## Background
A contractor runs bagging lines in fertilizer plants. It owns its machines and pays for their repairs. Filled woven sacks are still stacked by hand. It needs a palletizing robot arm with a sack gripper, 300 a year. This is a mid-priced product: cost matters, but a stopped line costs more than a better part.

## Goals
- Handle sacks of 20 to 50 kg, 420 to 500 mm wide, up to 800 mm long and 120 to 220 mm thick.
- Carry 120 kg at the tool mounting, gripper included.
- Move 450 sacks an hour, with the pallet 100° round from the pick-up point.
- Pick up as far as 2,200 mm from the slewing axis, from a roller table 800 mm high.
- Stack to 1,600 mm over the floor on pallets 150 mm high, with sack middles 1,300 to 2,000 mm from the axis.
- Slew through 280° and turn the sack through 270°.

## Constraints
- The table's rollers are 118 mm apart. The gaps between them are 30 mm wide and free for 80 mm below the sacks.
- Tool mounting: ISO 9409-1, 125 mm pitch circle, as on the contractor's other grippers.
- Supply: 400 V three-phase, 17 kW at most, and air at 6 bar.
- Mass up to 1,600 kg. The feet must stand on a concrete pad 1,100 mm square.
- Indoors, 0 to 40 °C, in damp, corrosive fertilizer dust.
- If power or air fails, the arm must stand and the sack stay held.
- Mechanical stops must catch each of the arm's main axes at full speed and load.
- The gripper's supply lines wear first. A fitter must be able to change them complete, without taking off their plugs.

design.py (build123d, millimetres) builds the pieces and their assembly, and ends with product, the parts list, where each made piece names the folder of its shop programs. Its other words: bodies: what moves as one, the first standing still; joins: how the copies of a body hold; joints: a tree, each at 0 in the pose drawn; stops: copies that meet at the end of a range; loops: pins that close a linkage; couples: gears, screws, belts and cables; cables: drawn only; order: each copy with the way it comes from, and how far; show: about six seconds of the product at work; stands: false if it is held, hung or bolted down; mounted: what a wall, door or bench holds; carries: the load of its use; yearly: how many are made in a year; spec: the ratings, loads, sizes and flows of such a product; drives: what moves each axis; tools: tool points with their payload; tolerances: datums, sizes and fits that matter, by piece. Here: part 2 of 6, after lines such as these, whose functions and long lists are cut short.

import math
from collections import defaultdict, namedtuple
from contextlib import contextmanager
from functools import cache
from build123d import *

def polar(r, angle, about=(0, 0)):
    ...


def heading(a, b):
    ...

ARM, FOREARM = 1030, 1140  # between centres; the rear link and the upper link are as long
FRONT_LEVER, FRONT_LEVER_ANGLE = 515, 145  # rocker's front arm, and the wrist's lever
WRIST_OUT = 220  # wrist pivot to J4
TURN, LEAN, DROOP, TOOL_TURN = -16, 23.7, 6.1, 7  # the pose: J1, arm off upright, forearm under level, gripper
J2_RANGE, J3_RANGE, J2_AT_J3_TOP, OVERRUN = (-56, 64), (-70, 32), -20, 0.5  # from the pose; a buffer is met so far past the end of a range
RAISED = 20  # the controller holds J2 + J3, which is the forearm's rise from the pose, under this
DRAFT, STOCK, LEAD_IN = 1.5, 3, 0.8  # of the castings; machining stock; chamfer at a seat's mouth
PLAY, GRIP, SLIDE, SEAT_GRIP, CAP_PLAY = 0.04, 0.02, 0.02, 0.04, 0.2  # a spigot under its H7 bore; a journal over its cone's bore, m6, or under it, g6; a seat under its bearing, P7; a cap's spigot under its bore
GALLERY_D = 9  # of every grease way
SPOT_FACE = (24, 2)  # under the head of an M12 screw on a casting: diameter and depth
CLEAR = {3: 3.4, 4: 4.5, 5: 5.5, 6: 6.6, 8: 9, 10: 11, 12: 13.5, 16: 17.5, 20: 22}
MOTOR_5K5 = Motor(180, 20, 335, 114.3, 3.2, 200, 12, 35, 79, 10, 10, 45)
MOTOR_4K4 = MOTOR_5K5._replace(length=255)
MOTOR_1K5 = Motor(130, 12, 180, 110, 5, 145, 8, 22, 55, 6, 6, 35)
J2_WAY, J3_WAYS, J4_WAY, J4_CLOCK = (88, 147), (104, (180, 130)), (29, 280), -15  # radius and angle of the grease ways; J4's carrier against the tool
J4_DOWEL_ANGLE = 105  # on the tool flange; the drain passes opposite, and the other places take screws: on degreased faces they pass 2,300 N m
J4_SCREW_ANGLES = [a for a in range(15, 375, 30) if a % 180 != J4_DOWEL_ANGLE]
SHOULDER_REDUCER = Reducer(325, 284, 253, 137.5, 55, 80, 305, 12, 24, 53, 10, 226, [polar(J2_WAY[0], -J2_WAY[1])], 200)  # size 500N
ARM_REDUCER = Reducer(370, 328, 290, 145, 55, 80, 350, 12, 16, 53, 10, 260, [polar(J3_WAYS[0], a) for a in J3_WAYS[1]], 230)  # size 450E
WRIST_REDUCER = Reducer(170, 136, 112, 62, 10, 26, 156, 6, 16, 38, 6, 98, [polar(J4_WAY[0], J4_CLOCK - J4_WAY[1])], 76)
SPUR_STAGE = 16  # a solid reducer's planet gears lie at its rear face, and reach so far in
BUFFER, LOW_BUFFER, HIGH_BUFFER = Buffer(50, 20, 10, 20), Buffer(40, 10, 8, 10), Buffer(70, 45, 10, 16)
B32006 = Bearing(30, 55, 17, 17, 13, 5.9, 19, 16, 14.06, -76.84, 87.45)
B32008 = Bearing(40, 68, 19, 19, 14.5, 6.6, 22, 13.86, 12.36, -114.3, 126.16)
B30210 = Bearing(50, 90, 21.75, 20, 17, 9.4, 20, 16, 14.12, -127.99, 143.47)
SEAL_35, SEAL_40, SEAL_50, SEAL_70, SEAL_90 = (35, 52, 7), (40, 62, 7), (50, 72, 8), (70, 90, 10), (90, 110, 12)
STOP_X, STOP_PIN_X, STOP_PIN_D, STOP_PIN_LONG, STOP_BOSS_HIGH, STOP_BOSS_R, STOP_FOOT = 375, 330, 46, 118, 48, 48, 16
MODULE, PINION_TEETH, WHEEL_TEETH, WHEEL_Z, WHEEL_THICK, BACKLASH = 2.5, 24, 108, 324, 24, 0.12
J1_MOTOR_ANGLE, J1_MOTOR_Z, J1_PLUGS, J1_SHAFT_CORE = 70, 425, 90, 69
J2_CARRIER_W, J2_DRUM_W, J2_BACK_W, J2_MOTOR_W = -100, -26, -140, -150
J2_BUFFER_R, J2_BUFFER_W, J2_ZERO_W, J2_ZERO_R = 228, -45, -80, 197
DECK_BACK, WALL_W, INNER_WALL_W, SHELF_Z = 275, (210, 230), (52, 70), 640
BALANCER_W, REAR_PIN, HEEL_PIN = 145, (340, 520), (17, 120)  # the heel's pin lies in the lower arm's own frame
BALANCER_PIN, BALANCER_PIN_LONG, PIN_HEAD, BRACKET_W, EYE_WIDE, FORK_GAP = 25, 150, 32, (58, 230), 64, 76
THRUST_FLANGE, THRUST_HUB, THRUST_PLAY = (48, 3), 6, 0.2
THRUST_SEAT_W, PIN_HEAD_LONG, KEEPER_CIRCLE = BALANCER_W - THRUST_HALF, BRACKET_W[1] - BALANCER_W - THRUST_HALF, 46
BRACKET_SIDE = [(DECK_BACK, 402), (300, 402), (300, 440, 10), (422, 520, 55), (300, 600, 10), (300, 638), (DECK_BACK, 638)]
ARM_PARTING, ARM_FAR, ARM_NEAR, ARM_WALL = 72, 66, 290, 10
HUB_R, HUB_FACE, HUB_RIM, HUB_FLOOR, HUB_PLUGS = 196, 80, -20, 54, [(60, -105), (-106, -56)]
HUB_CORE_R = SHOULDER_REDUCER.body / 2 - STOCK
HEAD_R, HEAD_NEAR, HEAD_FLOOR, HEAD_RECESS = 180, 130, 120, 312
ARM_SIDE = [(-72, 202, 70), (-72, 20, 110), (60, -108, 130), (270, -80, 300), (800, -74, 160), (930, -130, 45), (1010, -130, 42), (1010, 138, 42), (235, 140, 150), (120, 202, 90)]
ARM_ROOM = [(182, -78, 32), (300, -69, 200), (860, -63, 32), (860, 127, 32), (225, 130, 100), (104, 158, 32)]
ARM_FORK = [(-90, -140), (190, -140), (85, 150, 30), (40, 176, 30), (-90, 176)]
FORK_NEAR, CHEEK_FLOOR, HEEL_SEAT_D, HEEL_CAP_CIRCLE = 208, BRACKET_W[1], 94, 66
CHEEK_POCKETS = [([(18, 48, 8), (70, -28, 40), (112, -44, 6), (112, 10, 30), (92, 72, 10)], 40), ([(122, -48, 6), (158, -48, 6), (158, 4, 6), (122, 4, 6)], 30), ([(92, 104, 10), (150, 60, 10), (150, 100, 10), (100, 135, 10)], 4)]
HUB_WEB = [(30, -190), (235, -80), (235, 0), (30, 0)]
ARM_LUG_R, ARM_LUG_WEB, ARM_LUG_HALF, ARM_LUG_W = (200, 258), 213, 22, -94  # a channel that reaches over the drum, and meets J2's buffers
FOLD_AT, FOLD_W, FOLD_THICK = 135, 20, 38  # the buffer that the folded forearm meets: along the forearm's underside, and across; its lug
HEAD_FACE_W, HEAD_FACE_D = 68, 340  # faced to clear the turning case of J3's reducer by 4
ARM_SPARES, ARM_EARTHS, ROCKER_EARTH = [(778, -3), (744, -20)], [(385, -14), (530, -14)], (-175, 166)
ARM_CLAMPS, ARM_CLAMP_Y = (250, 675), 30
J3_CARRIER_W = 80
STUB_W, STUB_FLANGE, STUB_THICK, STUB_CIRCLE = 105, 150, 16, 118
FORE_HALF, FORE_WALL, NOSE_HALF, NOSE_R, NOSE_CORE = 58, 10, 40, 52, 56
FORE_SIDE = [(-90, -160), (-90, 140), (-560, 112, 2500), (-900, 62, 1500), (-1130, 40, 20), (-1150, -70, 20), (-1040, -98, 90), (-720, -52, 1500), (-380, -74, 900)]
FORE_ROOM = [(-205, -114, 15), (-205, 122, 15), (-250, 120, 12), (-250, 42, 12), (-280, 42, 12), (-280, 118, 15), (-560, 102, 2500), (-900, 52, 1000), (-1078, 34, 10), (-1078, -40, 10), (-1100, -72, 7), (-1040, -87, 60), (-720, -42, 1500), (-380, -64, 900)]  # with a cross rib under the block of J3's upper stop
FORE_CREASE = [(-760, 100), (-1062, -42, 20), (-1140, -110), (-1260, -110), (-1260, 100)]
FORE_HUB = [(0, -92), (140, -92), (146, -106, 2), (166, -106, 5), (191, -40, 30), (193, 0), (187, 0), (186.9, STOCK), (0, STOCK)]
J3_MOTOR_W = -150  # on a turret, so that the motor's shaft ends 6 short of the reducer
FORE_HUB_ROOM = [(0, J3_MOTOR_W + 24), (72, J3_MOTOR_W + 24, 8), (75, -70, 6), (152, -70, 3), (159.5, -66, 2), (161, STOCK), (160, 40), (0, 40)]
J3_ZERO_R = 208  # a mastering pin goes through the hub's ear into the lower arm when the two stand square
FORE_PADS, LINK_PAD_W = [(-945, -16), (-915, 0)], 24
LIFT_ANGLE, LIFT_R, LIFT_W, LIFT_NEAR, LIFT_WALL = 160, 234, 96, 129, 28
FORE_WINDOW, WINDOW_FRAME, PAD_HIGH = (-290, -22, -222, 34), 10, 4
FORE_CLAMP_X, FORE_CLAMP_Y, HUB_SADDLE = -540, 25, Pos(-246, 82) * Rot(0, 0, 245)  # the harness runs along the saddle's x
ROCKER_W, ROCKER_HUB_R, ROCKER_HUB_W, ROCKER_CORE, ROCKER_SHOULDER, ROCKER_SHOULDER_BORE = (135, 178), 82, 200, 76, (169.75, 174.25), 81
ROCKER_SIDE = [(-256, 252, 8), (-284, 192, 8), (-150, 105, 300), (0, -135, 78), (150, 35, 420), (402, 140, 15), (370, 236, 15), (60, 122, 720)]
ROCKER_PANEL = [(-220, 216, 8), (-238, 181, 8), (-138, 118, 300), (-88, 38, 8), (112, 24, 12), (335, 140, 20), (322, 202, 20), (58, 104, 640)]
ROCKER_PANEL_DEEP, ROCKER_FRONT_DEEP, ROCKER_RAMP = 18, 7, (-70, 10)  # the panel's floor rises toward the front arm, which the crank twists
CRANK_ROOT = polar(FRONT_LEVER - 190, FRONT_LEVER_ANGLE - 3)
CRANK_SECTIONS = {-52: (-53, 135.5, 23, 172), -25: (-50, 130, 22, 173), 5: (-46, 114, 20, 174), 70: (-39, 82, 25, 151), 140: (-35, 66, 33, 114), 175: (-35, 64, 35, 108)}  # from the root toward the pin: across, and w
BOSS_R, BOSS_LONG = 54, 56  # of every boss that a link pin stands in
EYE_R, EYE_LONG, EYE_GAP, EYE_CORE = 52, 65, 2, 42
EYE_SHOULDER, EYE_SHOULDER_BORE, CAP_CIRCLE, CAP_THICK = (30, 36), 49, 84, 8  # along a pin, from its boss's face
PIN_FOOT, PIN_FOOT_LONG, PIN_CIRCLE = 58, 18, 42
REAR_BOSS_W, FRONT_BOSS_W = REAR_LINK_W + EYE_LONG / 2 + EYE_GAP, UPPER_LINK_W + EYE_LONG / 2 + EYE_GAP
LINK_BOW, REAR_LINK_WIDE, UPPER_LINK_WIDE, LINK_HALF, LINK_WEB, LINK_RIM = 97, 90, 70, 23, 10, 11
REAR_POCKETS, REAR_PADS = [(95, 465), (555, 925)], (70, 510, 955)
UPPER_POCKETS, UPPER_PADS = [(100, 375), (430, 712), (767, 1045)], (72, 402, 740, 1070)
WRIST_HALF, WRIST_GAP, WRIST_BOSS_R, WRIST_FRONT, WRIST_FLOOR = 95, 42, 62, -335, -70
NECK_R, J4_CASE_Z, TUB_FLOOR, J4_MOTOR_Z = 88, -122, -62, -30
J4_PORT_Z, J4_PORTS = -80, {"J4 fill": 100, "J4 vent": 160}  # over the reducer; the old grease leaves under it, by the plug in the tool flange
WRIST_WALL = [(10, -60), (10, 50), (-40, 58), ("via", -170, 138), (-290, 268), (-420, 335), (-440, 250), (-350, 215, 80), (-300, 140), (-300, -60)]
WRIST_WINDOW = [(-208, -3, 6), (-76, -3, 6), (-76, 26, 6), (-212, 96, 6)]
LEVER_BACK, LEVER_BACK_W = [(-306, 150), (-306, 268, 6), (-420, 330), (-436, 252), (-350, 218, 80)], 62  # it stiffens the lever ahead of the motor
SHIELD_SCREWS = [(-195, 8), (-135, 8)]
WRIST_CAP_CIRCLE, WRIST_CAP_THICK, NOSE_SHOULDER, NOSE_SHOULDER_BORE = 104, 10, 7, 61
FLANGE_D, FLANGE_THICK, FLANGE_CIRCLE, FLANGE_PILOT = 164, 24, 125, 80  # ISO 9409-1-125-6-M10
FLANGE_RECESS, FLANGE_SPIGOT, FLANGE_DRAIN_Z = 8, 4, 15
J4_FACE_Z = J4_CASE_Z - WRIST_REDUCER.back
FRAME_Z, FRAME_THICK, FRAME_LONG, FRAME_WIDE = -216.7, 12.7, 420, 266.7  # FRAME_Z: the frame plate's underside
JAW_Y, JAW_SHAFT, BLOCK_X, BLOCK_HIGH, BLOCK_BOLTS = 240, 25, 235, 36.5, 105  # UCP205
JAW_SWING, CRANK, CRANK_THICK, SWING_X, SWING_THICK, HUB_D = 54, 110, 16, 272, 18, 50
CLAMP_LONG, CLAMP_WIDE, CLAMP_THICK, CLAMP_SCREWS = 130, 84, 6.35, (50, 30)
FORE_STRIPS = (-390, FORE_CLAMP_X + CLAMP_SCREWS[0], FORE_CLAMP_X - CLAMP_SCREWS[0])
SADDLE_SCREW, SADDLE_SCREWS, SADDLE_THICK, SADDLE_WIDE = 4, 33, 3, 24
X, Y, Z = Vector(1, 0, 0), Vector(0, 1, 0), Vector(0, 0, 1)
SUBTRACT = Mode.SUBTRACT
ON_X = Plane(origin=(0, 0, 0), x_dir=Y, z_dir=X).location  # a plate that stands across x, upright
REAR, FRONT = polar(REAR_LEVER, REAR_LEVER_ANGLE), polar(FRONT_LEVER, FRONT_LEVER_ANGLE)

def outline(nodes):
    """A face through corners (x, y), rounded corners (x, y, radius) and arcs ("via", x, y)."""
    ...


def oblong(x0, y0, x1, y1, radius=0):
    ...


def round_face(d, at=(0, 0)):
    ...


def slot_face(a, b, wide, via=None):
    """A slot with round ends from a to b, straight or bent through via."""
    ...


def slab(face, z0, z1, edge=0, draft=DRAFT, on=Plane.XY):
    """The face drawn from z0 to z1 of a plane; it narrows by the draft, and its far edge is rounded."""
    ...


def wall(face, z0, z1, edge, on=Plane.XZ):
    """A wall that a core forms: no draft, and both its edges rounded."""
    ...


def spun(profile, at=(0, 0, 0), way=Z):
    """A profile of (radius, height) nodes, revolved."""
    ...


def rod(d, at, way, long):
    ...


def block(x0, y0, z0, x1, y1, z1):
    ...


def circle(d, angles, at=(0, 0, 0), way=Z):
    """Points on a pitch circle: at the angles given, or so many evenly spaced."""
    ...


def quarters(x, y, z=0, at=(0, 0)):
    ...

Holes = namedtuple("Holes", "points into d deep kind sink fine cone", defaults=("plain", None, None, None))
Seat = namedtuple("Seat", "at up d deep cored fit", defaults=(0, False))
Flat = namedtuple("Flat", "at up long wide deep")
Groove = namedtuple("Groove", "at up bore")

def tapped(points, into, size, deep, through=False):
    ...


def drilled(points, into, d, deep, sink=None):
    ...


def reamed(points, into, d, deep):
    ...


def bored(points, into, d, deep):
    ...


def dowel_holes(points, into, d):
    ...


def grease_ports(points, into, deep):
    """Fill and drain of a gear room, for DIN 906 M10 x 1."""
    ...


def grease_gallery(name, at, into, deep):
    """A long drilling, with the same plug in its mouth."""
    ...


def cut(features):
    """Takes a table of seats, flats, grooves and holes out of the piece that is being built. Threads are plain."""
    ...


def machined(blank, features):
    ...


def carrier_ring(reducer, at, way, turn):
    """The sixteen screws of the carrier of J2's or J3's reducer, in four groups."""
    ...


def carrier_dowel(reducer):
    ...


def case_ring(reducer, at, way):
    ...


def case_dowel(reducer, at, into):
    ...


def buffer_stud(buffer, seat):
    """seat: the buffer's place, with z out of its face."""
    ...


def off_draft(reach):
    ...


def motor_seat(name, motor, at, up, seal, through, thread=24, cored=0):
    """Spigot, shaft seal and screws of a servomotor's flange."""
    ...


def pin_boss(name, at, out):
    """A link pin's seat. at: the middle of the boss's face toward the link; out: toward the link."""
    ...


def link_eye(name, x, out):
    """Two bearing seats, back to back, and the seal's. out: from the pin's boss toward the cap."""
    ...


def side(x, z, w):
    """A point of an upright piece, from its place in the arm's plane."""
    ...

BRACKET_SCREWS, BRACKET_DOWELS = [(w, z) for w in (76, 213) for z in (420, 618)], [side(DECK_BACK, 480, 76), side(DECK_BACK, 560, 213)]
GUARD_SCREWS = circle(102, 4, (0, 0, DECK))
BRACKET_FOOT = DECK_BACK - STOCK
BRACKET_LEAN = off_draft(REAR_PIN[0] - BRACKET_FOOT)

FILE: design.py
def bracket_drawn(w0, w1):
    return slab(oblong(-w1, BRACKET_SIDE[0][1] - 1, -w0, BRACKET_SIDE[-1][1] + 1, 4), BRACKET_FOOT, REAR_PIN[0] + 90, on=Plane.YZ)


def bracket_arch(r, mouth):
    x, z = REAR_PIN
    return slab(outline([(BRACKET_FOOT - 1, z - mouth), (x + 2, z - r), ("via", x + r, z), (x + 2, z + r), (BRACKET_FOOT - 1, z + mouth)]), 0, 300, 0, 0, Plane.XZ)


@cache
def bracket_outside():
    """The balancer's rear bracket, in the carousel's frame: two cheeks and a hood round the rod's eye. It draws from its foot."""
    low, high = BRACKET_SIDE[0][1] - 6, BRACKET_SIDE[-1][1] + 6
    with BuildPart() as bracket:
        add([bracket_drawn(BRACKET_W[0], 104), bracket_drawn(186, BRACKET_W[1] + BRACKET_LEAN + 2.5)])
        add(slab(outline([(BRACKET_FOOT, low), (300, low), *BRACKET_SIDE[2:-2], (300, high), (BRACKET_FOOT, high)]), 0, 300, 0, 0, Plane.XZ), mode=Mode.INTERSECT)
        add(bracket_arch(45, 66) & bracket_drawn(98, 192))
    return bracket.part


@cache
def bracket_core():
    """The room for the eye, and a window for its grease nipple."""
    half = FORK_GAP / 2 + BRACKET_LEAN
    with BuildPart() as core:
        add(bracket_arch(35, 56) & bracket_drawn(BALANCER_W - half, BALANCER_W + half))
        add(slab(round_face(32, (-BALANCER_W, REAR_PIN[1] - 7)), REAR_PIN[0] + 25, REAR_PIN[0] + 65, on=Plane.YZ))
    return core.part


@cache
def bracket_casting():
    with BuildPart() as bracket:
        add(bracket_outside())
        add(bracket_core(), mode=SUBTRACT)
    return bracket.part


BRACKET = {"foot": Flat(side(DECK_BACK, 520, 146), -X, 195, 255, STOCK + 0.5), "screws": drilled([side(300, z, w) for w, z in BRACKET_SCREWS], -X, CLEAR[12], 25, SPOT_FACE),
           "dowels": dowel_holes(BRACKET_DOWELS, X, 10), "keeper face": Seat(side(*REAR_PIN, BRACKET_W[1]), -Y, 62, STOCK + 0.5),
           "pin": reamed([side(*REAR_PIN, BRACKET_W[1])], Y, BALANCER_PIN, BRACKET_W[1] - BRACKET_W[0]),
           "pin's head": bored([side(*REAR_PIN, BRACKET_W[1])], Y, PIN_HEAD, BRACKET_W[1] - THRUST_SEAT_W),
           "keeper screws": tapped([side(REAR_PIN[0], REAR_PIN[1] + s * KEEPER_CIRCLE / 2, BRACKET_W[1]) for s in (-1, 1)], Y, 6, 14)}


def make_balancer_bracket():
    return machined(bracket_casting(), BRACKET)


def shoulder_cuts(inset):
    """The slope and the facet at the beam's top end; with an inset, as the room inside follows them."""
    slope = slab(outline([(835 - inset * 1.4, 300), (990 - inset * 1.4, HEAD_NEAR - 4), (1100, HEAD_NEAR - 4), (1100, 300)]), -200, 200, 0, 0, Plane.XZ)
    facet = block(-300, -300, -inset, 300, 300, 300).moved(Plane((772, -76, 200), z_dir=(0.72, -0.62, 0.31)).location)
    return [slope, facet & block(600, -200, HEAD_NEAR - 3 - inset, 1100, 200, 320)]


def head_recess(grow):
    r = HEAD_RECESS / 2 + grow
    floor = [(0, 0), (r, 0)] if grow else [(0, HEAD_FLOOR), (r - 11, HEAD_FLOOR), (r - 9, HEAD_FLOOR - 8), (r - 2, HEAD_FLOOR - 8)]
    return spun([*floor, (r, HEAD_NEAR + 5), (r + 42, 300), (0, 300)], (ARM, 0, 0))


def arm_lug(inner, outer, half, grow=0):
    """A sector about J2, on the arm's middle line."""
    corner = [(Rot(0, 0, s * half) * Pos(r, s * grow)).position for r, s in ((inner, -1), (outer, -1), (outer, 1), (inner, 1))]
    a, b, c, d = [(p.X, p.Y) for p in corner]
    return outline([(*a, 5), (*b, 5), ("via", outer, 0), (*c, 5), (*d, 5), ("via", inner, 0)])


# the face under the fold's buffer: x runs along the folded forearm's underside, and y away from it
FOLD = Pos(ARM, 0) * Rot(0, 0, DROOP - 90 - LEAN - J3_RANGE[0] + OVERRUN) * Pos(*FORE_SIDE[0]) * Rot(0, 0, heading(FORE_SIDE[0], FORE_SIDE[-1])) * Pos(FOLD_AT, BUFFER.high - off_draft(FOLD_W))
FOLD_BUFFER = FOLD * Pos(0, 0, FOLD_W) * Rot(90 + DRAFT, 0, 0)
# J3's upper stop: a block on the forearm meets a buffer on a lug of the lower arm's head, so the links carry none of it. At full speed and load J3 brings 660 J;
# the buffer takes 870 J and 77 kN at half its height. The face under it: x runs out from J3, and y toward the block
LIFT = Pos(ARM, 0) * Rot(0, 0, DROOP - 90 - LEAN - J3_RANGE[1] - OVERRUN + LIFT_ANGLE) * Pos(0, -HIGH_BUFFER.high - off_draft(HIGH_BUFFER.d - 6))
LIFT_BUFFER = LIFT * Pos(LIFT_R, 0, LIFT_W) * Rot(DRAFT - 90, 0, 0)
LIFT_LUG = [(120, 0), (268, 0, 4), (268, -18, 12), (105, -92)]


@cache
def arm_outside():
    """The lower arm's pattern: the beam with its bevelled edges, the hub at J2 and the head at J3."""
    with BuildPart() as arm:
        add(slab(outline(ARM_SIDE), ARM_PARTING, ARM_NEAR))
        chamfer(arm.faces().sort_by(Axis.Z)[-1].edges(), 32)
        fillet(arm.faces().sort_by(Axis.Z)[-1].edges(), 8)
        add(slab(outline(ARM_SIDE), ARM_PARTING, ARM_FAR, 0, 30))
        # the shoulder falls away toward the head, and the rocker's rear arm swings over it
        add(shoulder_cuts(0), mode=SUBTRACT)
        add([slab(outline(HUB_WEB), ARM_PARTING, HUB_FACE - 0.5), slab(outline(HUB_WEB), ARM_PARTING, ARM_PARTING - 10)])
        add(spun([(0, HUB_RIM - STOCK), (HUB_R - 3, HUB_RIM - STOCK), (HUB_R, ARM_PARTING), (HUB_R - 1, HUB_FACE, 6), (0, HUB_FACE)]))
        add(spun([(0, ARM_FAR - 1), (HEAD_R - 3, ARM_FAR - 1), (HEAD_R, ARM_PARTING), (HEAD_R - 2, HEAD_NEAR, 10), (0, HEAD_NEAR)], (ARM, 0, 0)))
        add([slab(outline(LIFT_LUG).moved(LIFT * Pos(0, off_draft(LIFT_W - ARM_PARTING))), ARM_PARTING, w) for w in (ARM_FAR, LIFT_NEAR)])
        add(head_recess(0), mode=SUBTRACT)
        add(slab(arm_lug(*ARM_LUG_R, ARM_LUG_HALF, off_draft(ARM_PARTING - J2_BUFFER_W)), ARM_PARTING, ARM_LUG_W, 2))
        add(slab(arm_lug(HUB_R - 16, ARM_LUG_R[0] + 12, ARM_LUG_HALF - 1), ARM_PARTING, HUB_RIM + 6))
        add(slab(oblong(ARM_LUG_WEB, -52, ARM_LUG_R[1] + 20, 52, 10), ARM_LUG_W, ARM_FAR - 8, 4), mode=SUBTRACT)
        add(slab(oblong(-32, -off_draft(ARM_PARTING - FOLD_W), 32, FOLD_THICK, 4).moved(FOLD), ARM_PARTING, FOLD_W - 30, 2))
        add(slab(round_face(STUB_FLANGE - 2 * STOCK, (ARM, 0)), HEAD_FLOOR + 1, STUB_W + STOCK), mode=SUBTRACT)
        add(spun([(0, -30), (HUB_CORE_R, -30), (HUB_CORE_R - 1.5, HUB_FLOOR - 6, 3), (HUB_CORE_R - 9, HUB_FLOOR, 3), (0, HUB_FLOOR)]), mode=SUBTRACT)
        for pocket, deep in CHEEK_POCKETS:
            add(slab(outline(pocket), ARM_NEAR + 1, ARM_NEAR - deep, 2, 2), mode=SUBTRACT)
        add(slab(round_face(HEEL_SEAT_D - 2 * STOCK, HEEL_PIN), ARM_NEAR + 1, CHEEK_FLOOR + STOCK, 0, 2), mode=SUBTRACT)
    return arm.part


@cache
def arm_fork_core():
    half = FORK_GAP / 2
    with BuildPart() as core:
        add(slab(outline(ARM_FORK), HUB_FACE, FORK_NEAR, 0, 0))
        add(rod(70, (30, 140, BALANCER_W), Y, 85))
        add([rod(62, (*HEEL_PIN, HUB_FACE), Z, BALANCER_W - half - HUB_FACE), rod(62, (*HEEL_PIN, FORK_NEAR), -Z, FORK_NEAR - BALANCER_W - half)], mode=SUBTRACT)
    return core.part


@cache
def arm_beam_core(prints=25):
    """The room in the beam, with the windows that carry its core."""
    with BuildPart() as core:
        add(slab(outline(ARM_ROOM), ARM_FAR + ARM_WALL, ARM_NEAR - ARM_WALL, 0, 1.5))
        chamfer(core.faces().sort_by(Axis.Z)[-1].edges(), 24)
        for thick_place in (*shoulder_cuts(ARM_WALL + 1), head_recess(2 * ARM_WALL), block(0, -120, ARM_NEAR - 50, 175, 90, ARM_NEAR)):
            add(thick_place, mode=SUBTRACT)
        add(slab(slot_face((455, ARM_CLAMP_Y), (475, ARM_CLAMP_Y), 70), ARM_NEAR - 20, ARM_NEAR + prints, 0, 2))
        add([slab(slot_face((x, ARM_CLAMP_Y), (x + 50, ARM_CLAMP_Y), 64), ARM_PARTING + 10, ARM_FAR - prints, 0, 2) for x in (290, 620)])
    return core.part


def arm_head_core():
    return slab(round_face(ARM_REDUCER.carrier - 2 * STOCK, (ARM, 0)), J3_CARRIER_W - STOCK, ARM_FAR - 25)


@cache
def arm_casting():
    with BuildPart() as arm:
        add(arm_outside())
        add([arm_fork_core(), arm_beam_core(), arm_head_core()], mode=SUBTRACT)
    return arm.part


J3_OUTPUT = Pos(ARM, 0, J3_CARRIER_W) * Rot(0, 0, 45)  # the output face of J3's reducer
LOWER_ARM = {
    "J2 face": Seat((0, 0, HUB_RIM), -Z, 2 * HUB_R, STOCK + 0.5, 2 * HUB_CORE_R - 2),
    "J2 spigot": Seat((0, 0, HUB_FLOOR - 7), -Z, SHOULDER_REDUCER.body, HUB_FLOOR - 7 - HUB_RIM, 2 * HUB_CORE_R - 4, True),
    "J2 screws": tapped(case_ring(SHOULDER_REDUCER, (0, 0, HUB_RIM), Z), Z, 12, 29),
    "J2 dowel": case_dowel(SHOULDER_REDUCER, (0, 0, HUB_RIM), Z),
    "J2 zero": reamed([(ARM_LUG_WEB + 1, 0, J2_ZERO_W)], -X, 10, ARM_LUG_WEB - ARM_LUG_R[0]), "J3 zero": reamed([(ARM - J3_ZERO_R, 0, ARM_FAR)], Z, 10, ARM_WALL),
    "fold buffer": buffer_stud(BUFFER, FOLD_BUFFER), "lift buffer": buffer_stud(HIGH_BUFFER, LIFT_BUFFER),
    "J2 grease": grease_ports([(*at, HUB_FACE) for at in HUB_PLUGS], -Z, HUB_FACE - HUB_FLOOR),
    "head face": Seat((ARM, 0, HEAD_FACE_W), -Z, HEAD_FACE_D, STOCK + 0.5, 280),
    "J3 spigot": Seat((ARM, 0, J3_CARRIER_W), -Z, ARM_REDUCER.carrier, J3_CARRIER_W - HEAD_FACE_W, 280, True),
    "J3 groove": Groove((ARM, 0, J3_CARRIER_W), -Z, ARM_REDUCER.ring),
    "J3 dowel": dowel_holes([(J3_OUTPUT * Pos(*carrier_dowel(ARM_REDUCER))).position], Z, 10),
    "J3 grease": grease_ports([(J3_OUTPUT * Pos(*at, HEAD_FLOOR - J3_CARRIER_W)).position for at in ARM_REDUCER.ways], -Z, HEAD_FLOOR - J3_CARRIER_W),
    "J3 face": Seat((ARM, 0, J3_CARRIER_W), -Z, 280, STOCK + 0.5), "stub face": Seat((ARM, 0, STUB_W), Z, 140, STOCK + 0.5),
    "stub seat": Seat((ARM, 0, STUB_W), Z, STUB_FLANGE, HEAD_FLOOR - STUB_W, 140, True),
    "stub screws": tapped(circle(STUB_CIRCLE, 6, (ARM, 0, STUB_W)), -Z, 10, STUB_W - J3_CARRIER_W, True),
    "J3 screws": drilled(carrier_ring(ARM_REDUCER, (ARM, 0, HEAD_FLOOR), Z, 45), -Z, CLEAR[12], HEAD_FLOOR - J3_CARRIER_W, (20, 10)),
    "heel seat": Seat((*HEEL_PIN, CHEEK_FLOOR), Z, HEEL_SEAT_D, ARM_NEAR + 0.5 - CHEEK_FLOOR),
    "heel pin": Holes([Vector(*HEEL_PIN, CHEEK_FLOOR)], -Z, BALANCER_PIN, BALANCER_PIN_LONG + 4, "reamed blind"),  # it ends short of J2's gear room
    "heel pin's head": bored([(*HEEL_PIN, CHEEK_FLOOR)], -Z, PIN_HEAD, CHEEK_FLOOR - THRUST_SEAT_W),
    "heel cap screws": tapped(circle(HEEL_CAP_CIRCLE, (90, 210, 330), (*HEEL_PIN, CHEEK_FLOOR)), -Z, 6, 14),
    "clamp screws": tapped([(x + s * CLAMP_SCREWS[0], ARM_CLAMP_Y + s * CLAMP_SCREWS[1], ARM_NEAR) for x in ARM_CLAMPS for s in (-1, 1)], -Z, 6, ARM_WALL, True),
    "spare screws": tapped([(*at, ARM_NEAR) for at in ARM_SPARES], -Z, 10, ARM_WALL, True),
    "earth screws": tapped([(*at, ARM_NEAR) for at in ARM_EARTHS], -Z, 6, ARM_WALL, True),
    # under the upper clamp's plate, over a window: they hold this end on the machine
    "tooling holes": drilled([(ARM_CLAMPS[1] + x, ARM_CLAMP_Y, ARM_NEAR) for x in (-35, 10)], -Z, 9, ARM_WALL),
}


def make_lower_arm():
    return machined(arm_casting(), LOWER_ARM)


# a pad keeps the upper link's eye off the forearm if the controller's limit on J2 + J3 is overrun, 20 degrees short of the links' dead centre
RAISED_EYE = polar(FRONT_LEVER, FRONT_LEVER_ANGLE - DROOP + RAISED + OVERRUN)
LINK_PAD_SEAT = (RAISED_EYE[0], RAISED_EYE[1] - EYE_R - LOW_BUFFER.high)
LINK_PAD = Pos(*LINK_PAD_SEAT, LINK_PAD_W) * Rot(DRAFT - 90, 0, 0)
LIFT_BLOCK = [(202, 0, 4), (288, 0, 4), (288, 48, 12), (240, 46, 60), (202, 33, 6)]  # x runs out from J3 along its face


@cache
def forearm_outside():
    with BuildPart() as arm:
        for way in (1, -1):
            half = slab(outline(FORE_SIDE), 0, way * FORE_HALF, 13)
            add(half - slab(outline(FORE_CREASE), way * (FORE_HALF + 1), way * (NOSE_HALF - 6), 0, 8))
            add(slab(round_face(2 * NOSE_R + 2, (-FOREARM, 0)), 0, way * (NOSE_HALF + STOCK)))
            add(slab(oblong(-26, -10, 26, off_draft(LINK_PAD_W), 3).moved(Pos(*LINK_PAD_SEAT)), 0, way * (FORE_HALF - 13)))
            add(slab(oblong(*[at + s * WINDOW_FRAME for at, s in zip(FORE_WINDOW, (-1, -1, 1, 1))], 6), way * (FORE_HALF - 2), way * (FORE_HALF + PAD_HIGH), 2))
        add([spun([(0, STOCK), (196, STOCK), (199, 70), (0, 70)]), slab(round_face(26, (-131, -148)), 70, STOCK)], mode=SUBTRACT)  # room for the reducer's case; the tip beside it is cut blunt
        add([spun(FORE_HUB), slab(oblong(-93, -93, 93, 93, 16), -90, J3_MOTOR_W - STOCK)])
        add(slab(slot_face(*FORE_PADS, 34), FORE_HALF - 2, FORE_HALF + PAD_HIGH, 2))
        add(slab(outline(LIFT_BLOCK).moved(Rot(0, 0, LIFT_ANGLE) * Pos(0, -off_draft(LIFT_W - FORE_HALF + 2))), FORE_HALF - 2, LIFT_NEAR, 2))
        # on the far side: a pad for the saddle beside J3's motor, and strips for the clamp plate
        far_pads = [oblong(-14, -44, 14, 44, 6).moved(HUB_SADDLE), *[oblong(x - 11, FORE_CLAMP_Y - 46, x + 11, FORE_CLAMP_Y + 46, 4) for x in FORE_STRIPS]]
        add([slab(pad, 2 - FORE_HALF, -FORE_HALF - PAD_HIGH, 1.5) for pad in far_pads])
        add(slab(slot_face((0, -180), (0, -J3_ZERO_R), 32), 0, -30, 3))
    return arm.part


@cache
def forearm_core(prints=20):
    """The room in the forearm, with the windows that carry its core."""
    inner = FORE_HALF - FORE_WALL
    with BuildPart() as core:
        add(wall(outline(FORE_ROOM), -inner, inner, 6, Plane.XY))
        add(slab(oblong(-320, -44, -180, 150, 12), FORE_HALF, FORE_HALF - LIFT_WALL, 8, 0), mode=SUBTRACT)
        for way in (1, -1):
            add(slab(outline([(-725, 102), (-1052, -52), (-1120, -112), (-1260, -112), (-1260, 102)]), way * 60, way * (NOSE_HALF - 6 - FORE_WALL), 0, 0), mode=SUBTRACT)
            add(slab(oblong(*FORE_WINDOW, 10), way * (FORE_HALF - LIFT_WALL - 1), way * (FORE_HALF + prints), 0, 2))
        add(slab(outline([(-738, -2, 16), (-606, 4, 20), (-606, 54, 20), (-738, 34, 16)]), inner - 5, FORE_HALF + prints, 0, 2))
    return core.part


@cache
def forearm_casting():
    with BuildPart() as arm:
        add(forearm_outside())
        add(forearm_core(), mode=SUBTRACT)
        add(spun(FORE_HUB_ROOM), mode=SUBTRACT)
        add([slab(round_face(NOSE_CORE, (-FOREARM, 0)), 0, z) for z in (-70, 70)], mode=SUBTRACT)
    return arm.part

FOREARM_CUTS = {
    "J3 face": Seat((0, 0, 0), Z, ARM_REDUCER.outer + 6, STOCK + 0.5, 320),
    "J3 spigot": Seat((0, 0, -66), Z, ARM_REDUCER.body, 66, 318, True),
    "J3 screws": tapped(case_ring(ARM_REDUCER, (0, 0, 0), Z), -Z, 12, 29),
    "J3 motor face": Flat((0, 0, J3_MOTOR_W), -Z, 190, 190, STOCK + 0.5),
    **motor_seat("J3 motor", MOTOR_4K4, (0, 0, J3_MOTOR_W), -Z, SEAL_50, (58, 25), 28),
    "J3 dowel": case_dowel(ARM_REDUCER, (0, 0, 0), -Z), "J3 zero": reamed([(0, -J3_ZERO_R, 0)], -Z, 10, 30),
    "link pad": buffer_stud(LOW_BUFFER, LINK_PAD)._replace(kind="tapped through"),
    "J3 grease": grease_ports([(0, y, -92) for y in (-118, 118)], Z, 22),
    **{f"nose {n}": f for way, s in ((Z, "near"), (-Z, "far")) for n, f in (
        (f"{s} face", Seat(way * NOSE_HALF - X * FOREARM, way, 2 * NOSE_R + 6, STOCK + 0.5, NOSE_CORE - 2)),
        (f"{s} seal", Seat(way * (NOSE_HALF - 9) - X * FOREARM, way, SEAL_50[1], 9, NOSE_CORE - 2, True)),
        (f"{s} bearing", Seat(way * NOSE_SHOULDER - X * FOREARM, way, B32008.outer - SEAT_GRIP, NOSE_HALF - 9 - NOSE_SHOULDER, NOSE_CORE - 2, True)))},
    "nose shoulder": Seat((-FOREARM, 0, -NOSE_SHOULDER - 0.5), Z, NOSE_SHOULDER_BORE, 2 * NOSE_SHOULDER + 0.5, NOSE_CORE - 2),
    "pad screws": tapped([(*at, FORE_HALF + PAD_HIGH) for at in FORE_PADS], -Z, 8, FORE_WALL + PAD_HIGH, True),
    "tooling holes": drilled([(*at, -FORE_HALF) for at in FORE_PADS], Z, 9, FORE_HALF),  # in line with the pad's: they hold the nose on the machine
    "clamp screws": tapped([(FORE_CLAMP_X + s * CLAMP_SCREWS[0], FORE_CLAMP_Y - s * CLAMP_SCREWS[1], -FORE_HALF - PAD_HIGH) for s in (-1, 1)], Z, 6, FORE_WALL + PAD_HIGH, True),
    "saddle screws": tapped([(HUB_SADDLE * Pos(0, s * SADDLE_SCREWS, -FORE_HALF - PAD_HIGH)).position for s in (-1, 1)], Z, SADDLE_SCREW, 11),
    "drains": drilled([(x, y, 0) for x, y in ((-790, -66), (-890, -80), (-985, -94))], Y, 25, 24),
}


def make_forearm():
    return machined(forearm_casting(), FOREARM_CUTS)


@cache
def rocker_crank():
    """The front arm's end, cranked inward to the upper link. It is deepest about midway."""
    along = Pos(*CRANK_ROOT) * Rot(0, 0, heading(CRANK_ROOT, FRONT))
    with BuildPart() as crank:
        loft([oblong(*section, 7).moved(along * Pos(x, 0) * ON_X) for x, section in CRANK_SECTIONS.items()])
        for w in (FRONT_BOSS_W - STOCK, FRONT_BOSS_W + BOSS_LONG):
            add(slab(round_face(2 * BOSS_R, FRONT), FRONT_BOSS_W + BOSS_LONG / 2, w, 3))
    return crank.part


@cache
def rocker_casting():
    far, near = ROCKER_W
    with BuildPart() as rocker:
        add(slab(outline(ROCKER_SIDE), far, near, 5))
        add(rocker_crank())
        ramp = outline([(-FRONT_LEVER, far), (-FRONT_LEVER, near - ROCKER_FRONT_DEEP), (ROCKER_RAMP[0], near - ROCKER_FRONT_DEEP, 200), (ROCKER_RAMP[1], near - ROCKER_PANEL_DEEP - 1), (ROCKER_RAMP[1], far)])
        add(slab(outline(ROCKER_PANEL), near + 1, near - ROCKER_PANEL_DEEP, 4, 5) - slab(ramp, 0, -FRONT_LEVER, 0, 0, Plane.XZ), mode=SUBTRACT)
        add(slab(slot_face(polar(108, 58), polar(108, 122), 36, (0, 108)), near, far - 1, 0, 2), mode=SUBTRACT)
        add(slab(round_face(2 * ROCKER_HUB_R), far, ROCKER_HUB_W - 8, 5))
        add([slab(round_face(144), far, ROCKER_HUB_W + STOCK), slab(round_face(112), far, far - STOCK)])
        add([slab(round_face(2 * BOSS_R + 2, REAR), far, REAR_BOSS_W + BOSS_LONG, 3), slab(round_face(2 * BOSS_R + 2, REAR), far, REAR_BOSS_W - STOCK)])
        add([slab(round_face(ROCKER_CORE), far, z) for z in (far - 30, ROCKER_HUB_W + 30)], mode=SUBTRACT)
    return rocker.part


ROCKER_CAP_CIRCLE, ROCKER_CLAMP = 114, [(-246, 226), (-258, 201)]
ROCKER = {
    "cap face": Seat((0, 0, ROCKER_HUB_W), Z, 150, STOCK + 0.5, ROCKER_CORE - 3),
    "outer bearing": Seat((0, 0, ROCKER_SHOULDER[1]), Z, B30210.outer - SEAT_GRIP, ROCKER_HUB_W - ROCKER_SHOULDER[1], ROCKER_CORE - 3, True),
    "shoulder": Seat((0, 0, ROCKER_SHOULDER[0] - 0.5), Z, ROCKER_SHOULDER_BORE, ROCKER_SHOULDER[1] - ROCKER_SHOULDER[0] + 0.5, ROCKER_CORE - 3),
    "seal face": Seat((0, 0, ROCKER_W[0] - 1), -Z, 118, STOCK, ROCKER_CORE - 3),
    "inner bearing": Seat((0, 0, ROCKER_SHOULDER[0]), -Z, B30210.outer - SEAT_GRIP, ROCKER_SHOULDER[0] - ROCKER_W[0] + 1, ROCKER_CORE - 3, True),
    "cap screws": tapped(circle(ROCKER_CAP_CIRCLE, range(30, 390, 60), (0, 0, ROCKER_HUB_W)), -Z, 6, 16),
    **pin_boss("rear", (*REAR, REAR_BOSS_W), -Z), **pin_boss("front", (*FRONT, FRONT_BOSS_W), -Z),
    "tooling holes": drilled(circle(132, (0, 120, 180, 300), Z * ROCKER_HUB_W), -Z, CLEAR[6], ROCKER_HUB_W - ROCKER_W[0]),  # under the cap
    "clamp screws": tapped([(*at, ROCKER_W[1]) for at in ROCKER_CLAMP], -Z, 6, 14),
    "earth screw": tapped([(*ROCKER_EARTH, ROCKER_W[1] - ROCKER_FRONT_DEEP)], -Z, 6, 12),
}


def make_rocker():
    return machined(rocker_casting(), ROCKER)


def on_bow(x, bow, long):
    """A point on a link's middle line."""
    if not bow:
        return x, 0
    radius = (long ** 2 / 4 + bow ** 2) / (2 * bow)
    return x, radius - bow - math.sqrt(radius ** 2 - (x - long / 2) ** 2)


@cache
def link_casting(long, bow, wide):
    """A pocketed link, alike on both sides of its parting."""
    pockets, pads = (REAR_POCKETS, REAR_PADS) if bow else (UPPER_POCKETS, UPPER_PADS)

    def band(x0, x1, across):
        return slot_face(on_bow(x0, bow, long), on_bow(x1, bow, long), across, on_bow((x0 + x1) / 2, bow, long) if bow else None)

    inner = wide - 2 * LINK_RIM
    with BuildPart() as link:
        add(slab(band(0, long, wide), 0, LINK_HALF, 4))
        add([slab(band(x0 + inner / 2, x1 - inner / 2, inner), LINK_HALF + 1, LINK_WEB / 2, 6, 5) for x0, x1 in pockets], mode=SUBTRACT)
        add([slab(round_face(2 * EYE_R, (x, 0)), 0, EYE_LONG / 2 + STOCK) for x in (0, long)])
        for x in pads:
            y = on_bow(x, bow, long)[1]
            end = min(x, long - x) < 100
            add(slab(slot_face((x, y - 14), (x, y + 14), 28) if end else round_face(46 if bow else 34, (x, y)), LINK_HALF - 2, LINK_HALF + 4, 2))
        add([slab(round_face(EYE_CORE, (x, 0)), 0, 60) for x in (0, long)], mode=SUBTRACT)
        mirror(about=Plane.XY)
    return link.part


def link_pads(pads, bow, long):
    """The bowed link's pad has three holes at its foot, and two at its top."""
    rows = {pads[0]: (-16, 0, 16), pads[-1]: (-14, 14)} if bow else {}
    places = [Vector(*on_bow(x, bow, long), LINK_HALF + 4) + Y * y for x in pads for y in rows.get(x, (0,))]
    return tapped(places, -Z, 8, 2 * LINK_HALF + 8, True)


REAR_LINK = {**link_eye("foot", 0, Z), **link_eye("top", ARM, -Z), "pads": link_pads(REAR_PADS, LINK_BOW, ARM)}
UPPER_LINK = {**link_eye("wrist end", 0, -Z), **link_eye("rocker end", FOREARM, -Z), "pads": link_pads(UPPER_PADS, 0, FOREARM)}


def make_rear_link():
    return machined(link_casting(ARM, LINK_BOW, REAR_LINK_WIDE), REAR_LINK)


def make_upper_link():
    return machined(link_casting(FOREARM, 0, UPPER_LINK_WIDE), UPPER_LINK)


@cache
def wrist_casting():
    h = WRIST_HALF - 1
    tub = outline([(WRIST_FRONT, -h, 48), (-95, -h, 4), (-95, h, 4), (WRIST_FRONT, h, 48)])
    room = outline([(WRIST_FRONT + 16, -76, 20), (-118, -76, 10), (-118, 76, 10), (WRIST_FRONT + 16, 76, 20)])
    with BuildPart() as wrist:
        # the tub round J4's motor: its front rises toward the lever
        add(slab(tub, 200, WRIST_FLOOR, 12, 0))
        add(slab(room, 210, TUB_FLOOR, 4, 0), mode=SUBTRACT)
        add(slab(outline([(-100, 195), (-62, 180), ("via", 0, 82), (74, 24), (100, 24), (100, 220), (-100, 220)]), -400, 0, 0, 0, Plane.YZ), mode=SUBTRACT)
        add(block(-285, -100, -8, 0, 76, 220), mode=SUBTRACT)
        add(wall(outline(WRIST_WALL), 74, WRIST_HALF, 4))
        add(wall(outline(LEVER_BACK), LEVER_BACK_W, WRIST_HALF - 8, 4))
        add(slab(outline(WRIST_WINDOW), 50, 110, 0, 0, Plane.XZ), mode=SUBTRACT)
        for way in (1, -1):
            add(wall(outline([(-115, WRIST_FLOOR + 1), (0, -56), (0, 20), (-115, -9)]), *sorted((way * (WRIST_GAP + 3), way * (WRIST_HALF - 2))), 5))
            add(spun([(0, WRIST_GAP), (WRIST_BOSS_R, WRIST_GAP, 3), (WRIST_BOSS_R, WRIST_HALF + STOCK), (0, WRIST_HALF + STOCK)], way=Y * way))
        add(rod(44, -Y * 110, Y, 220), mode=SUBTRACT)
        add(spun([(0, FRONT_BOSS_W - STOCK), (BOSS_R, FRONT_BOSS_W - STOCK), (BOSS_R, FRONT_BOSS_W + BOSS_LONG, 3), (0, FRONT_BOSS_W + BOSS_LONG)], side(*FRONT, 0), -Y))
        add([slab(slot_face((x, -40), (x, -22), 22), WRIST_HALF - 3, WRIST_HALF + 4, 2, on=Plane.XZ) for x in (-207, -116)])
        add(slab(oblong(-WRIST_OUT - 66, -60, -WRIST_OUT + 66, 60, 12), TUB_FLOOR - 2, J4_MOTOR_Z + STOCK, 0, 0))
        add(spun([(0, J4_CASE_Z - STOCK), (NECK_R, J4_CASE_Z - STOCK), (NECK_R, WRIST_FLOOR - 3, 3), (NECK_R + 5, WRIST_FLOOR + 2), (0, WRIST_FLOOR + 2)], (-WRIST_OUT, 0, 0)))
        add(spun([(0, J4_CASE_Z - STOCK), (62, J4_CASE_Z - STOCK), (62, J4_PORT_Z + 6), (46, J4_PORT_Z + 6, 4), (46, J4_MOTOR_Z - 22, 4), (0, J4_MOTOR_Z - 22)], (-WRIST_OUT, 0, 0)), mode=SUBTRACT)  # J4's gear room
    return wrist.part


WRIST_CUTS = {
    "J4 face": Seat((-WRIST_OUT, 0, J4_CASE_Z), -Z, 2 * NECK_R + 4, STOCK + 0.5, 124),
    "J4 spigot": Seat((-WRIST_OUT, 0, -83), -Z, WRIST_REDUCER.body, -83 - J4_CASE_Z, 124, True),
    "J4 screws": tapped(case_ring(WRIST_REDUCER, (-WRIST_OUT, 0, J4_CASE_Z), Z), Z, 6, 17),
    "J4 motor face": Flat((-WRIST_OUT, 0, J4_MOTOR_Z), Z, 136, 122, STOCK + 0.5),
    **motor_seat("J4 motor", MOTOR_1K5, (-WRIST_OUT, 0, J4_MOTOR_Z), Z, SEAL_35, (41, 23), 20),
    "J4 dowel": case_dowel(WRIST_REDUCER, (-WRIST_OUT, 0, J4_CASE_Z), Z),
    "J4 zero": dowel_holes([(-WRIST_OUT, NECK_R, J4_CASE_Z + 10)], -Y, 6),  # a gauge with two pins sets the flange's hole under this one
    **{port: grease_ports([(*polar(NECK_R, a, (-WRIST_OUT, 0)), J4_PORT_Z)], -Vector(polar(1, a)), 27) for port, a in J4_PORTS.items()},
    **{f"{s} {n}": f for way, s in ((-Y, "near"), (Y, "far")) for n, f in (
        ("face", Seat(way * WRIST_HALF, way, 2 * WRIST_BOSS_R + 4, STOCK + 0.5, 44)),
        ("shaft seat", Seat(way * (WRIST_GAP - 1), way, SEAL_50[0], WRIST_HALF - WRIST_GAP + 1, 44, True)),
        ("cap screws", tapped(circle(WRIST_CAP_CIRCLE, range(30, 390, 60), way * WRIST_HALF, way), -way, 6, 17)))},
    **pin_boss("lever", side(*FRONT, FRONT_BOSS_W), Y),
    "pads": tapped([side(x, z, WRIST_HALF + 4) for x in (-207, -116) for z in (-40, -22)], Y, 6, 10),
    "drains": drilled(quarters(89, 52, TUB_FLOOR, (-WRIST_OUT, 0)), -Z, 8, TUB_FLOOR - WRIST_FLOOR),
    "plate screws": tapped([side(x, z, 1 - WRIST_HALF) for x, z in SHIELD_SCREWS], -Y, 8, 18, True),
}


def make_wrist():
    return machined(wrist_casting(), WRIST_CUTS)


# ---------------------------------------------------------------- turned pieces: steps (diameter, length) from z = 0 up
Turned = namedtuple("Turned", "outside inside holes cone", defaults=((), {}, None))  # cone: a lead-in at z = 0, its small diameter and its length
EDGE = 0.6  # chamfer on every outer corner


def stepped(steps, inside=False, cone=None):
    """The (radius, z) line of a row of steps, with its chamfers."""
    line, z, sign = [], 0, -1 if inside else 1
    for k, (d, long) in enumerate(steps):
        r = d / 2
        free = [d > 0 and (not 0 <= n < len(steps) or sign * (d - steps[n][0]) > 2 * EDGE) for n in (k - 1, k + 1)]
        line += [(r - sign * EDGE, z), (r, z + EDGE)] if free[0] else [(r, z)]
        z += long
        line += [(r, z - EDGE), (r - sign * EDGE, z)] if free[1] else [(r, z)]
    return [(cone[0] / 2, 0), (steps[0][0] / 2, cone[1]), *line[2:]] if cone else line


def length(steps):
    return sum(long for _, long in steps)


def turned(piece):
    with BuildPart() as part:
        with BuildSketch(Plane.XZ):
            Polygon(*stepped(piece.outside, cone=piece.cone), *stepped(piece.inside or [(0, length(piece.outside))], True)[::-1], align=None)
        revolve(axis=Axis.Z)
        if piece.holes:
            cut(piece.holes)
    return part.part


def washer(d, bore):
    """Its boss centres it in the last ring."""
    return Turned([(d, WASHER_THICK), (bore - CAP_PLAY, WASHER_BOSS)], [(CLEAR[10], WASHER_THICK + WASHER_BOSS)])


def spacer(b, shoulder, shoulder_bore):
    """Between two cones. Its rim keeps it in the middle of the housing's shoulder until the journal comes."""
    long = shoulder + 2 * (b.wide - b.inner_wide)
    hub = (b.bore + 6, (long - SPACER_RIM) / 2)
    return Turned([hub, (shoulder_bore - 1, SPACER_RIM), hub], [(b.bore + CAP_PLAY, long)])


def journal(b, tight, long):
    """Tight next to its shoulder; the rest slides, and leads it in."""
    return [(b.bore + GRIP, tight), (b.bore - SLIDE, long - tight - END_GAP)]


def cap(d, thick, spigot, recess, screws):
    """A cover with a spigot 4 long at z = 0 and six screws."""
    hollow = [(recess[0], recess[1]), (0, 4 + thick - recess[1])] if recess else ()
    return Turned([(spigot - CAP_PLAY, 4), (d, thick)], hollow, {"screws": drilled(circle(screws, range(30, 390, 60), (0, 0, 4 + thick)), -Z, CLEAR[6], thick)})


# The end screw clamps both cones and their spacer against the journal's shoulder. The spacer is ground to leave 0.03 of preload.
# A long screw in the same thread draws the journal in: the force goes from cone to cone through the spacer, and not through the rollers
WASHER_THICK, WASHER_BOSS, SPACER_RIM = 6, 2, 3
END_GAP = WASHER_BOSS + 0.5
PIN_COLLAR, PIN_JOURNAL = EYE_SHOULDER[0] - B32006.wide, EYE_SHOULDER[1] - EYE_SHOULDER[0] + 2 * B32006.wide
LINK_PIN = Turned([(PIN_FOOT - PLAY, PIN_FOOT_LONG), (SEAL_40[0], PIN_COLLAR), *journal(B32006, B32006.inner_wide, PIN_JOURNAL)], (),
                  {"screws": tapped(circle(PIN_CIRCLE, range(30, 390, 60)), Z, 6, 13.5), "end": tapped([Z * (PIN_FOOT_LONG + PIN_COLLAR + PIN_JOURNAL - END_GAP)], -Z, 10, 22)})
STUB_INNER = (ROCKER_SHOULDER[0] - B30210.wide, ROCKER_SHOULDER[1] + B30210.wide)
STUB = Turned([(STUB_FLANGE - CAP_PLAY, STUB_THICK), (SEAL_70[0], STUB_INNER[0] - STUB_W - STUB_THICK - 2), (62, 2), *journal(B30210, B30210.inner_wide, STUB_INNER[1] - STUB_INNER[0])], (),
              {"screws": drilled(circle(STUB_CIRCLE, 6, Z * STUB_THICK), -Z, CLEAR[10], STUB_THICK), "end": tapped([Z * (STUB_INNER[1] - STUB_W - END_GAP)], -Z, 10, 22)})
NOSE_INNER, WRIST_SLEEVE_LONG = NOSE_SHOULDER + B32008.wide, 44
WRIST_SHAFT_LONG = WRIST_CAP_THICK + WRIST_HALF + NOSE_INNER + WRIST_SLEEVE_LONG - END_GAP
WRIST_SHAFT = Turned([(2 * WRIST_BOSS_R - 2, WRIST_CAP_THICK), (SEAL_50[0] - PLAY, WRIST_HALF - NOSE_INNER), *journal(B32008, 2 * NOSE_INNER, 2 * NOSE_INNER + WRIST_SLEEVE_LONG)], (),
                     {"screws": drilled(circle(WRIST_CAP_CIRCLE, range(30, 390, 60)), Z, CLEAR[6], WRIST_CAP_THICK), "end": tapped([Z * WRIST_SHAFT_LONG], -Z, 10, 22)})
WRIST_SLEEVE = Turned([(SEAL_50[0] - PLAY, WRIST_SLEEVE_LONG)], [(B32008.bore + PLAY / 2, WRIST_SLEEVE_LONG)])
PIN_WASHER, WRIST_WASHER, STUB_WASHER = washer(39, B32006.bore), washer(48, B32008.bore), washer(62, B30210.bore)
PIN_SPACER, WRIST_SPACER = spacer(B32006, EYE_SHOULDER[1] - EYE_SHOULDER[0], EYE_SHOULDER_BORE), spacer(B32008, 2 * NOSE_SHOULDER, NOSE_SHOULDER_BORE)
STUB_SPACER = spacer(B30210, ROCKER_SHOULDER[1] - ROCKER_SHOULDER[0], ROCKER_SHOULDER_BORE)
ROCKER_CAP_THICK = 17
EYE_CAP = cap(2 * EYE_R - 2, CAP_THICK, B32006.outer - SEAT_GRIP, (46, 7.5), CAP_CIRCLE)
ROCKER_CAP = cap(140, ROCKER_CAP_THICK, B30210.outer - SEAT_GRIP, (72, 17.5), ROCKER_CAP_CIRCLE)
WRIST_CAP = cap(2 * WRIST_BOSS_R - 2, WRIST_CAP_THICK, SEAL_50[0], None, WRIST_CAP_CIRCLE)
FLANGE_DOWEL, ADAPTER_DOWELS = polar(FLANGE_CIRCLE / 2, 90), circle(136, (30, 210))
TOOL_FLANGE = Turned([(FLANGE_D, FLANGE_THICK), (WRIST_REDUCER.bore - PLAY, FLANGE_SPIGOT)], [(FLANGE_PILOT, FLANGE_RECESS), (0, FLANGE_THICK + FLANGE_SPIGOT - FLANGE_RECESS)],  # ISO 9409-1-125-6-M10, its face on z = 0
                     {"carrier screws": drilled(circle(WRIST_REDUCER.output, J4_SCREW_ANGLES), Z, CLEAR[8], FLANGE_THICK, (14, 13)),
                      "tool screws": tapped(circle(FLANGE_CIRCLE, 6), Z, 10, FLANGE_THICK, True), "dowel": reamed([(*FLANGE_DOWEL, 0)], Z, 10, FLANGE_THICK),
                      "carrier dowel": dowel_holes(circle(WRIST_REDUCER.output, [J4_DOWEL_ANGLE], Z * FLANGE_THICK), -Z, WRIST_REDUCER.dowel),
                      "zero": dowel_holes([(0, FLANGE_D / 2, FLANGE_THICK / 2)], -Y, 6), "groove": Groove(Z * FLANGE_THICK, Z, WRIST_REDUCER.ring),
                      # J4's drain, at the gear room's lowest point: from under the reducer's grease way and under its bore to a plug in the rim
                      **grease_gallery("drain", (*polar(FLANGE_D / 2, J4_WAY[1]), FLANGE_DRAIN_Z), -Vector(polar(1, J4_WAY[1])), FLANGE_D / 2 + 3),
                      "stage drain": drilled([(*polar(*J4_WAY), FLANGE_THICK)], -Z, GALLERY_D - 1, FLANGE_THICK - FLANGE_DRAIN_Z),
                      "bore drain": drilled([Z * (FLANGE_THICK + FLANGE_SPIGOT)], -Z, 3, FLANGE_THICK + FLANGE_SPIGOT - FLANGE_DRAIN_Z)})  # narrow, so that fresh grease takes the way through the stage
ADAPTER_HIGH = J4_FACE_Z - FLANGE_THICK - FRAME_Z - FRAME_THICK
ADAPTER = Turned([(156, ADAPTER_HIGH), (FLANGE_PILOT - PLAY, 6)], [(60, ADAPTER_HIGH + 6)],
                 {"screws": drilled(circle(FLANGE_CIRCLE, 6), Z, CLEAR[10], ADAPTER_HIGH), "dowel": drilled([(*FLANGE_DOWEL, 0)], Z, 10.1, ADAPTER_HIGH), "frame dowels": dowel_holes(ADAPTER_DOWELS, Z, 6)})
GUARD_TUBE_LONG, GUARD_FLANGE = 164, 8  # both of J1's seals run on it, where it is hardened and ground
SEAL_CONE = (85, 9)  # 15 degrees, after DIN 3760: it enters the lower seal's free lip with 1.5 a side to spare, and spreads it
GUARD_TUBE = Turned([(SEAL_90[0] - 0.15, GUARD_TUBE_LONG), (113, GUARD_FLANGE)], [(78, GUARD_TUBE_LONG + GUARD_FLANGE)],
                    {"screws": drilled([(p.X, p.Y, GUARD_TUBE_LONG + GUARD_FLANGE) for p in GUARD_SCREWS], -Z, CLEAR[5], GUARD_FLANGE)}, SEAL_CONE)
HEEL_CAP = Turned([(88, 8)], [(CLEAR[8], 8)], {"screws": drilled(circle(HEEL_CAP_CIRCLE, (90, 210, 330), Z * 8), -Z, CLEAR[6], 8)})
KEEPER = Turned([(58, 5)], [(CLEAR[8], 5)], {"screws": drilled(circle(KEEPER_CIRCLE, (90, 270), Z * 5), -Z, CLEAR[6], 5)})
BALANCER_PIN_SHAPE = Turned([(BALANCER_PIN - PLAY / 2, BALANCER_PIN_LONG - PIN_HEAD_LONG), (PIN_HEAD - PLAY / 2, PIN_HEAD_LONG)], (), {"end": tapped([Z * BALANCER_PIN_LONG], -Z, 8, 18)})
THRUST_COLLAR = Turned([THRUST_FLANGE, (PIN_HEAD - CAP_PLAY, THRUST_HUB)], [(BALANCER_PIN + 2 * CAP_PLAY, THRUST_FLANGE[1] + THRUST_HUB)])
JAW_SHAFT_LONG, CROSS_PIN = 2 * SWING_X + SWING_THICK + 8, 8
JAW_SHAFT_SHAPE = Turned([(JAW_SHAFT - PLAY / 2, JAW_SHAFT_LONG)], (), {"pins": reamed([(-JAW_SHAFT / 2, 0, JAW_SHAFT_LONG / 2 + x) for x in (-SWING_X, 0, SWING_X)], X, CROSS_PIN, JAW_SHAFT)})
# The pin bends by 60 degrees before the lug slips over it: at 335 MPa, 5,430 N m x 1.05 = 5.7 kJ, with 118 kN. It is then replaced.
# At full reach, load and speed the arm and its drive (2,035 kg m2) bring 3.75 kJ, and a drive that still pushes with its peak torque 1.5 kJ more
STOP_PIN = Turned([(STOP_PIN_D - PLAY, STOP_PIN_LONG)])
# J1's gears are case-hardened to 60 HRC: with dynamic and face factors their flanks carry 755 MPa at the peak torque, and bear 1,100 without end.
# Their bores are ground after the quench; the flanks stay as hobbed, with backlash for its distortion
WHEEL_BORE, WHEEL_CIRCLE, WHEEL_WEB, PINION_FACE = 116, 130, 20, WHEEL_THICK + 6
GEAR_START = 7  # a gear on a motor's shaft begins this far from the flange
# Each input gear's teeth lie in its reducer's spur stage. J2's reaches it through the bore, from the output's side; J3's and J4's enter from the rear
GEAR_LONG = {"J2": J2_CARRIER_W + SHOULDER_REDUCER.length - J2_MOTOR_W - GEAR_START, "J3": J3_CARRIER_W - ARM_REDUCER.length + SPUR_STAGE - J3_MOTOR_W - GEAR_START,
             "J4": J4_MOTOR_Z - J4_FACE_Z - WRIST_REDUCER.length + SPUR_STAGE - GEAR_START}
PINION_Z = WHEEL_Z - (PINION_FACE - WHEEL_THICK) / 2
PINION_LONG, PINION_SEAT, PINION_SINK, KEYWAY_END = J1_MOTOR_Z - GEAR_START - PINION_Z, MOTOR_5K5.reach - GEAR_START, 12, 37
WHEEL = Turned([(MODULE * (WHEEL_TEETH + 2), WHEEL_THICK)], [(WHEEL_BORE, WHEEL_WEB), (150, WHEEL_THICK - WHEEL_WEB)], {"screws": drilled(circle(WHEEL_CIRCLE, 6, Z * WHEEL_WEB), -Z, CLEAR[6], WHEEL_WEB)})
PINION = Turned([(MODULE * (PINION_TEETH + 2), PINION_FACE), (52, PINION_LONG - PINION_FACE)],  # the shaft's draw screw holds its web against the shaft's end
                [(18, PINION_SINK), (CLEAR[10], PINION_LONG - PINION_SEAT - PINION_SINK), (MOTOR_5K5.shaft + PLAY / 2, PINION_SEAT)], {"keyway's run-out": drilled([(26, 0, KEYWAY_END)], -X, 12, 12)})
KEY_PROUD = 3  # of a motor's key above its shaft
KEYWAY_WIDE = MOTOR_5K5.key + 0.08  # DIN 6885, D10, so that the pinion still slides over its key after the quench; the draw screw then clamps it


def make_link_pin():
    return turned(LINK_PIN)


def make_pin_spacer():
    return turned(PIN_SPACER)


def make_pin_washer():
    return turned(PIN_WASHER)


def make_eye_cap():
    return turned(EYE_CAP)


def make_stub():
    return turned(STUB)


def make_stub_spacer():
    return turned(STUB_SPACER)


def make_stub_washer():
    return turned(STUB_WASHER)


def make_rocker_cap():
    return turned(ROCKER_CAP)


def make_wrist_shaft():
    return turned(WRIST_SHAFT)


def make_wrist_sleeve():
    return turned(WRIST_SLEEVE)


def make_wrist_spacer():
    return turned(WRIST_SPACER)


def make_wrist_washer():
    return turned(WRIST_WASHER)


def make_wrist_cap():
    return turned(WRIST_CAP)


def make_tool_flange():
    return turned(TOOL_FLANGE)


def make_adapter():
    return turned(ADAPTER)


def make_guard_tube():
    return turned(GUARD_TUBE)


def make_stop_pin():
    return turned(STOP_PIN)


def make_heel_cap():
    return turned(HEEL_CAP)


def make_keeper():
    return turned(KEEPER)


def make_balancer_pin():
    return turned(BALANCER_PIN_SHAPE)


def make_thrust_collar():
    return turned(THRUST_COLLAR)


def make_jaw_shaft():
    return turned(JAW_SHAFT_SHAPE)


def teeth(count):
    """An involute gear's outline, with a tooth on +x."""
    pitch = MODULE * count / 2
    base, root, tip = pitch * math.cos(math.radians(20)), pitch - 1.25 * MODULE, pitch + MODULE

    def half(r):
        press = math.acos(min(base / r, 1))
        return math.degrees((math.pi * MODULE / 2 - BACKLASH) / (2 * pitch) + math.tan(math.radians(20)) - math.radians(20) - math.tan(press) + press)

    start = max(root, base)
    middle, nodes = (start + tip) / 2, []
    for k in range(count):
        at = 360 * k / count
        foot = [(polar(root, at + s * half(start)),) if start > root else () for s in (-1, 1)]
        nodes += [*foot[0], polar(start, at - half(start)), ("via", *polar(middle, at - half(middle))), polar(tip, at - half(tip)),
                  polar(tip, at + half(tip)), ("via", *polar(middle, at + half(middle))), polar(start, at + half(start)), *foot[1]]
    return outline(nodes)


def gear(blank, count, wide):
    with BuildPart() as part:
        add(turned(blank))
        extrude(round_face(MODULE * (count + 6)) - teeth(count), wide, dir=Z, mode=SUBTRACT)
    return part.part


def make_centre_gear():
    return gear(WHEEL, WHEEL_TEETH, WHEEL_THICK)


def make_pinion():
    with BuildPart() as pinion:
        add(gear(PINION, PINION_TEETH, PINION_FACE))
        add(block(0, -KEYWAY_WIDE / 2, KEYWAY_END, MOTOR_5K5.shaft / 2 + KEY_PROUD + 0.3, KEYWAY_WIDE / 2, PINION_LONG), mode=SUBTRACT)  # keyway, DIN 6885
    return pinion.part
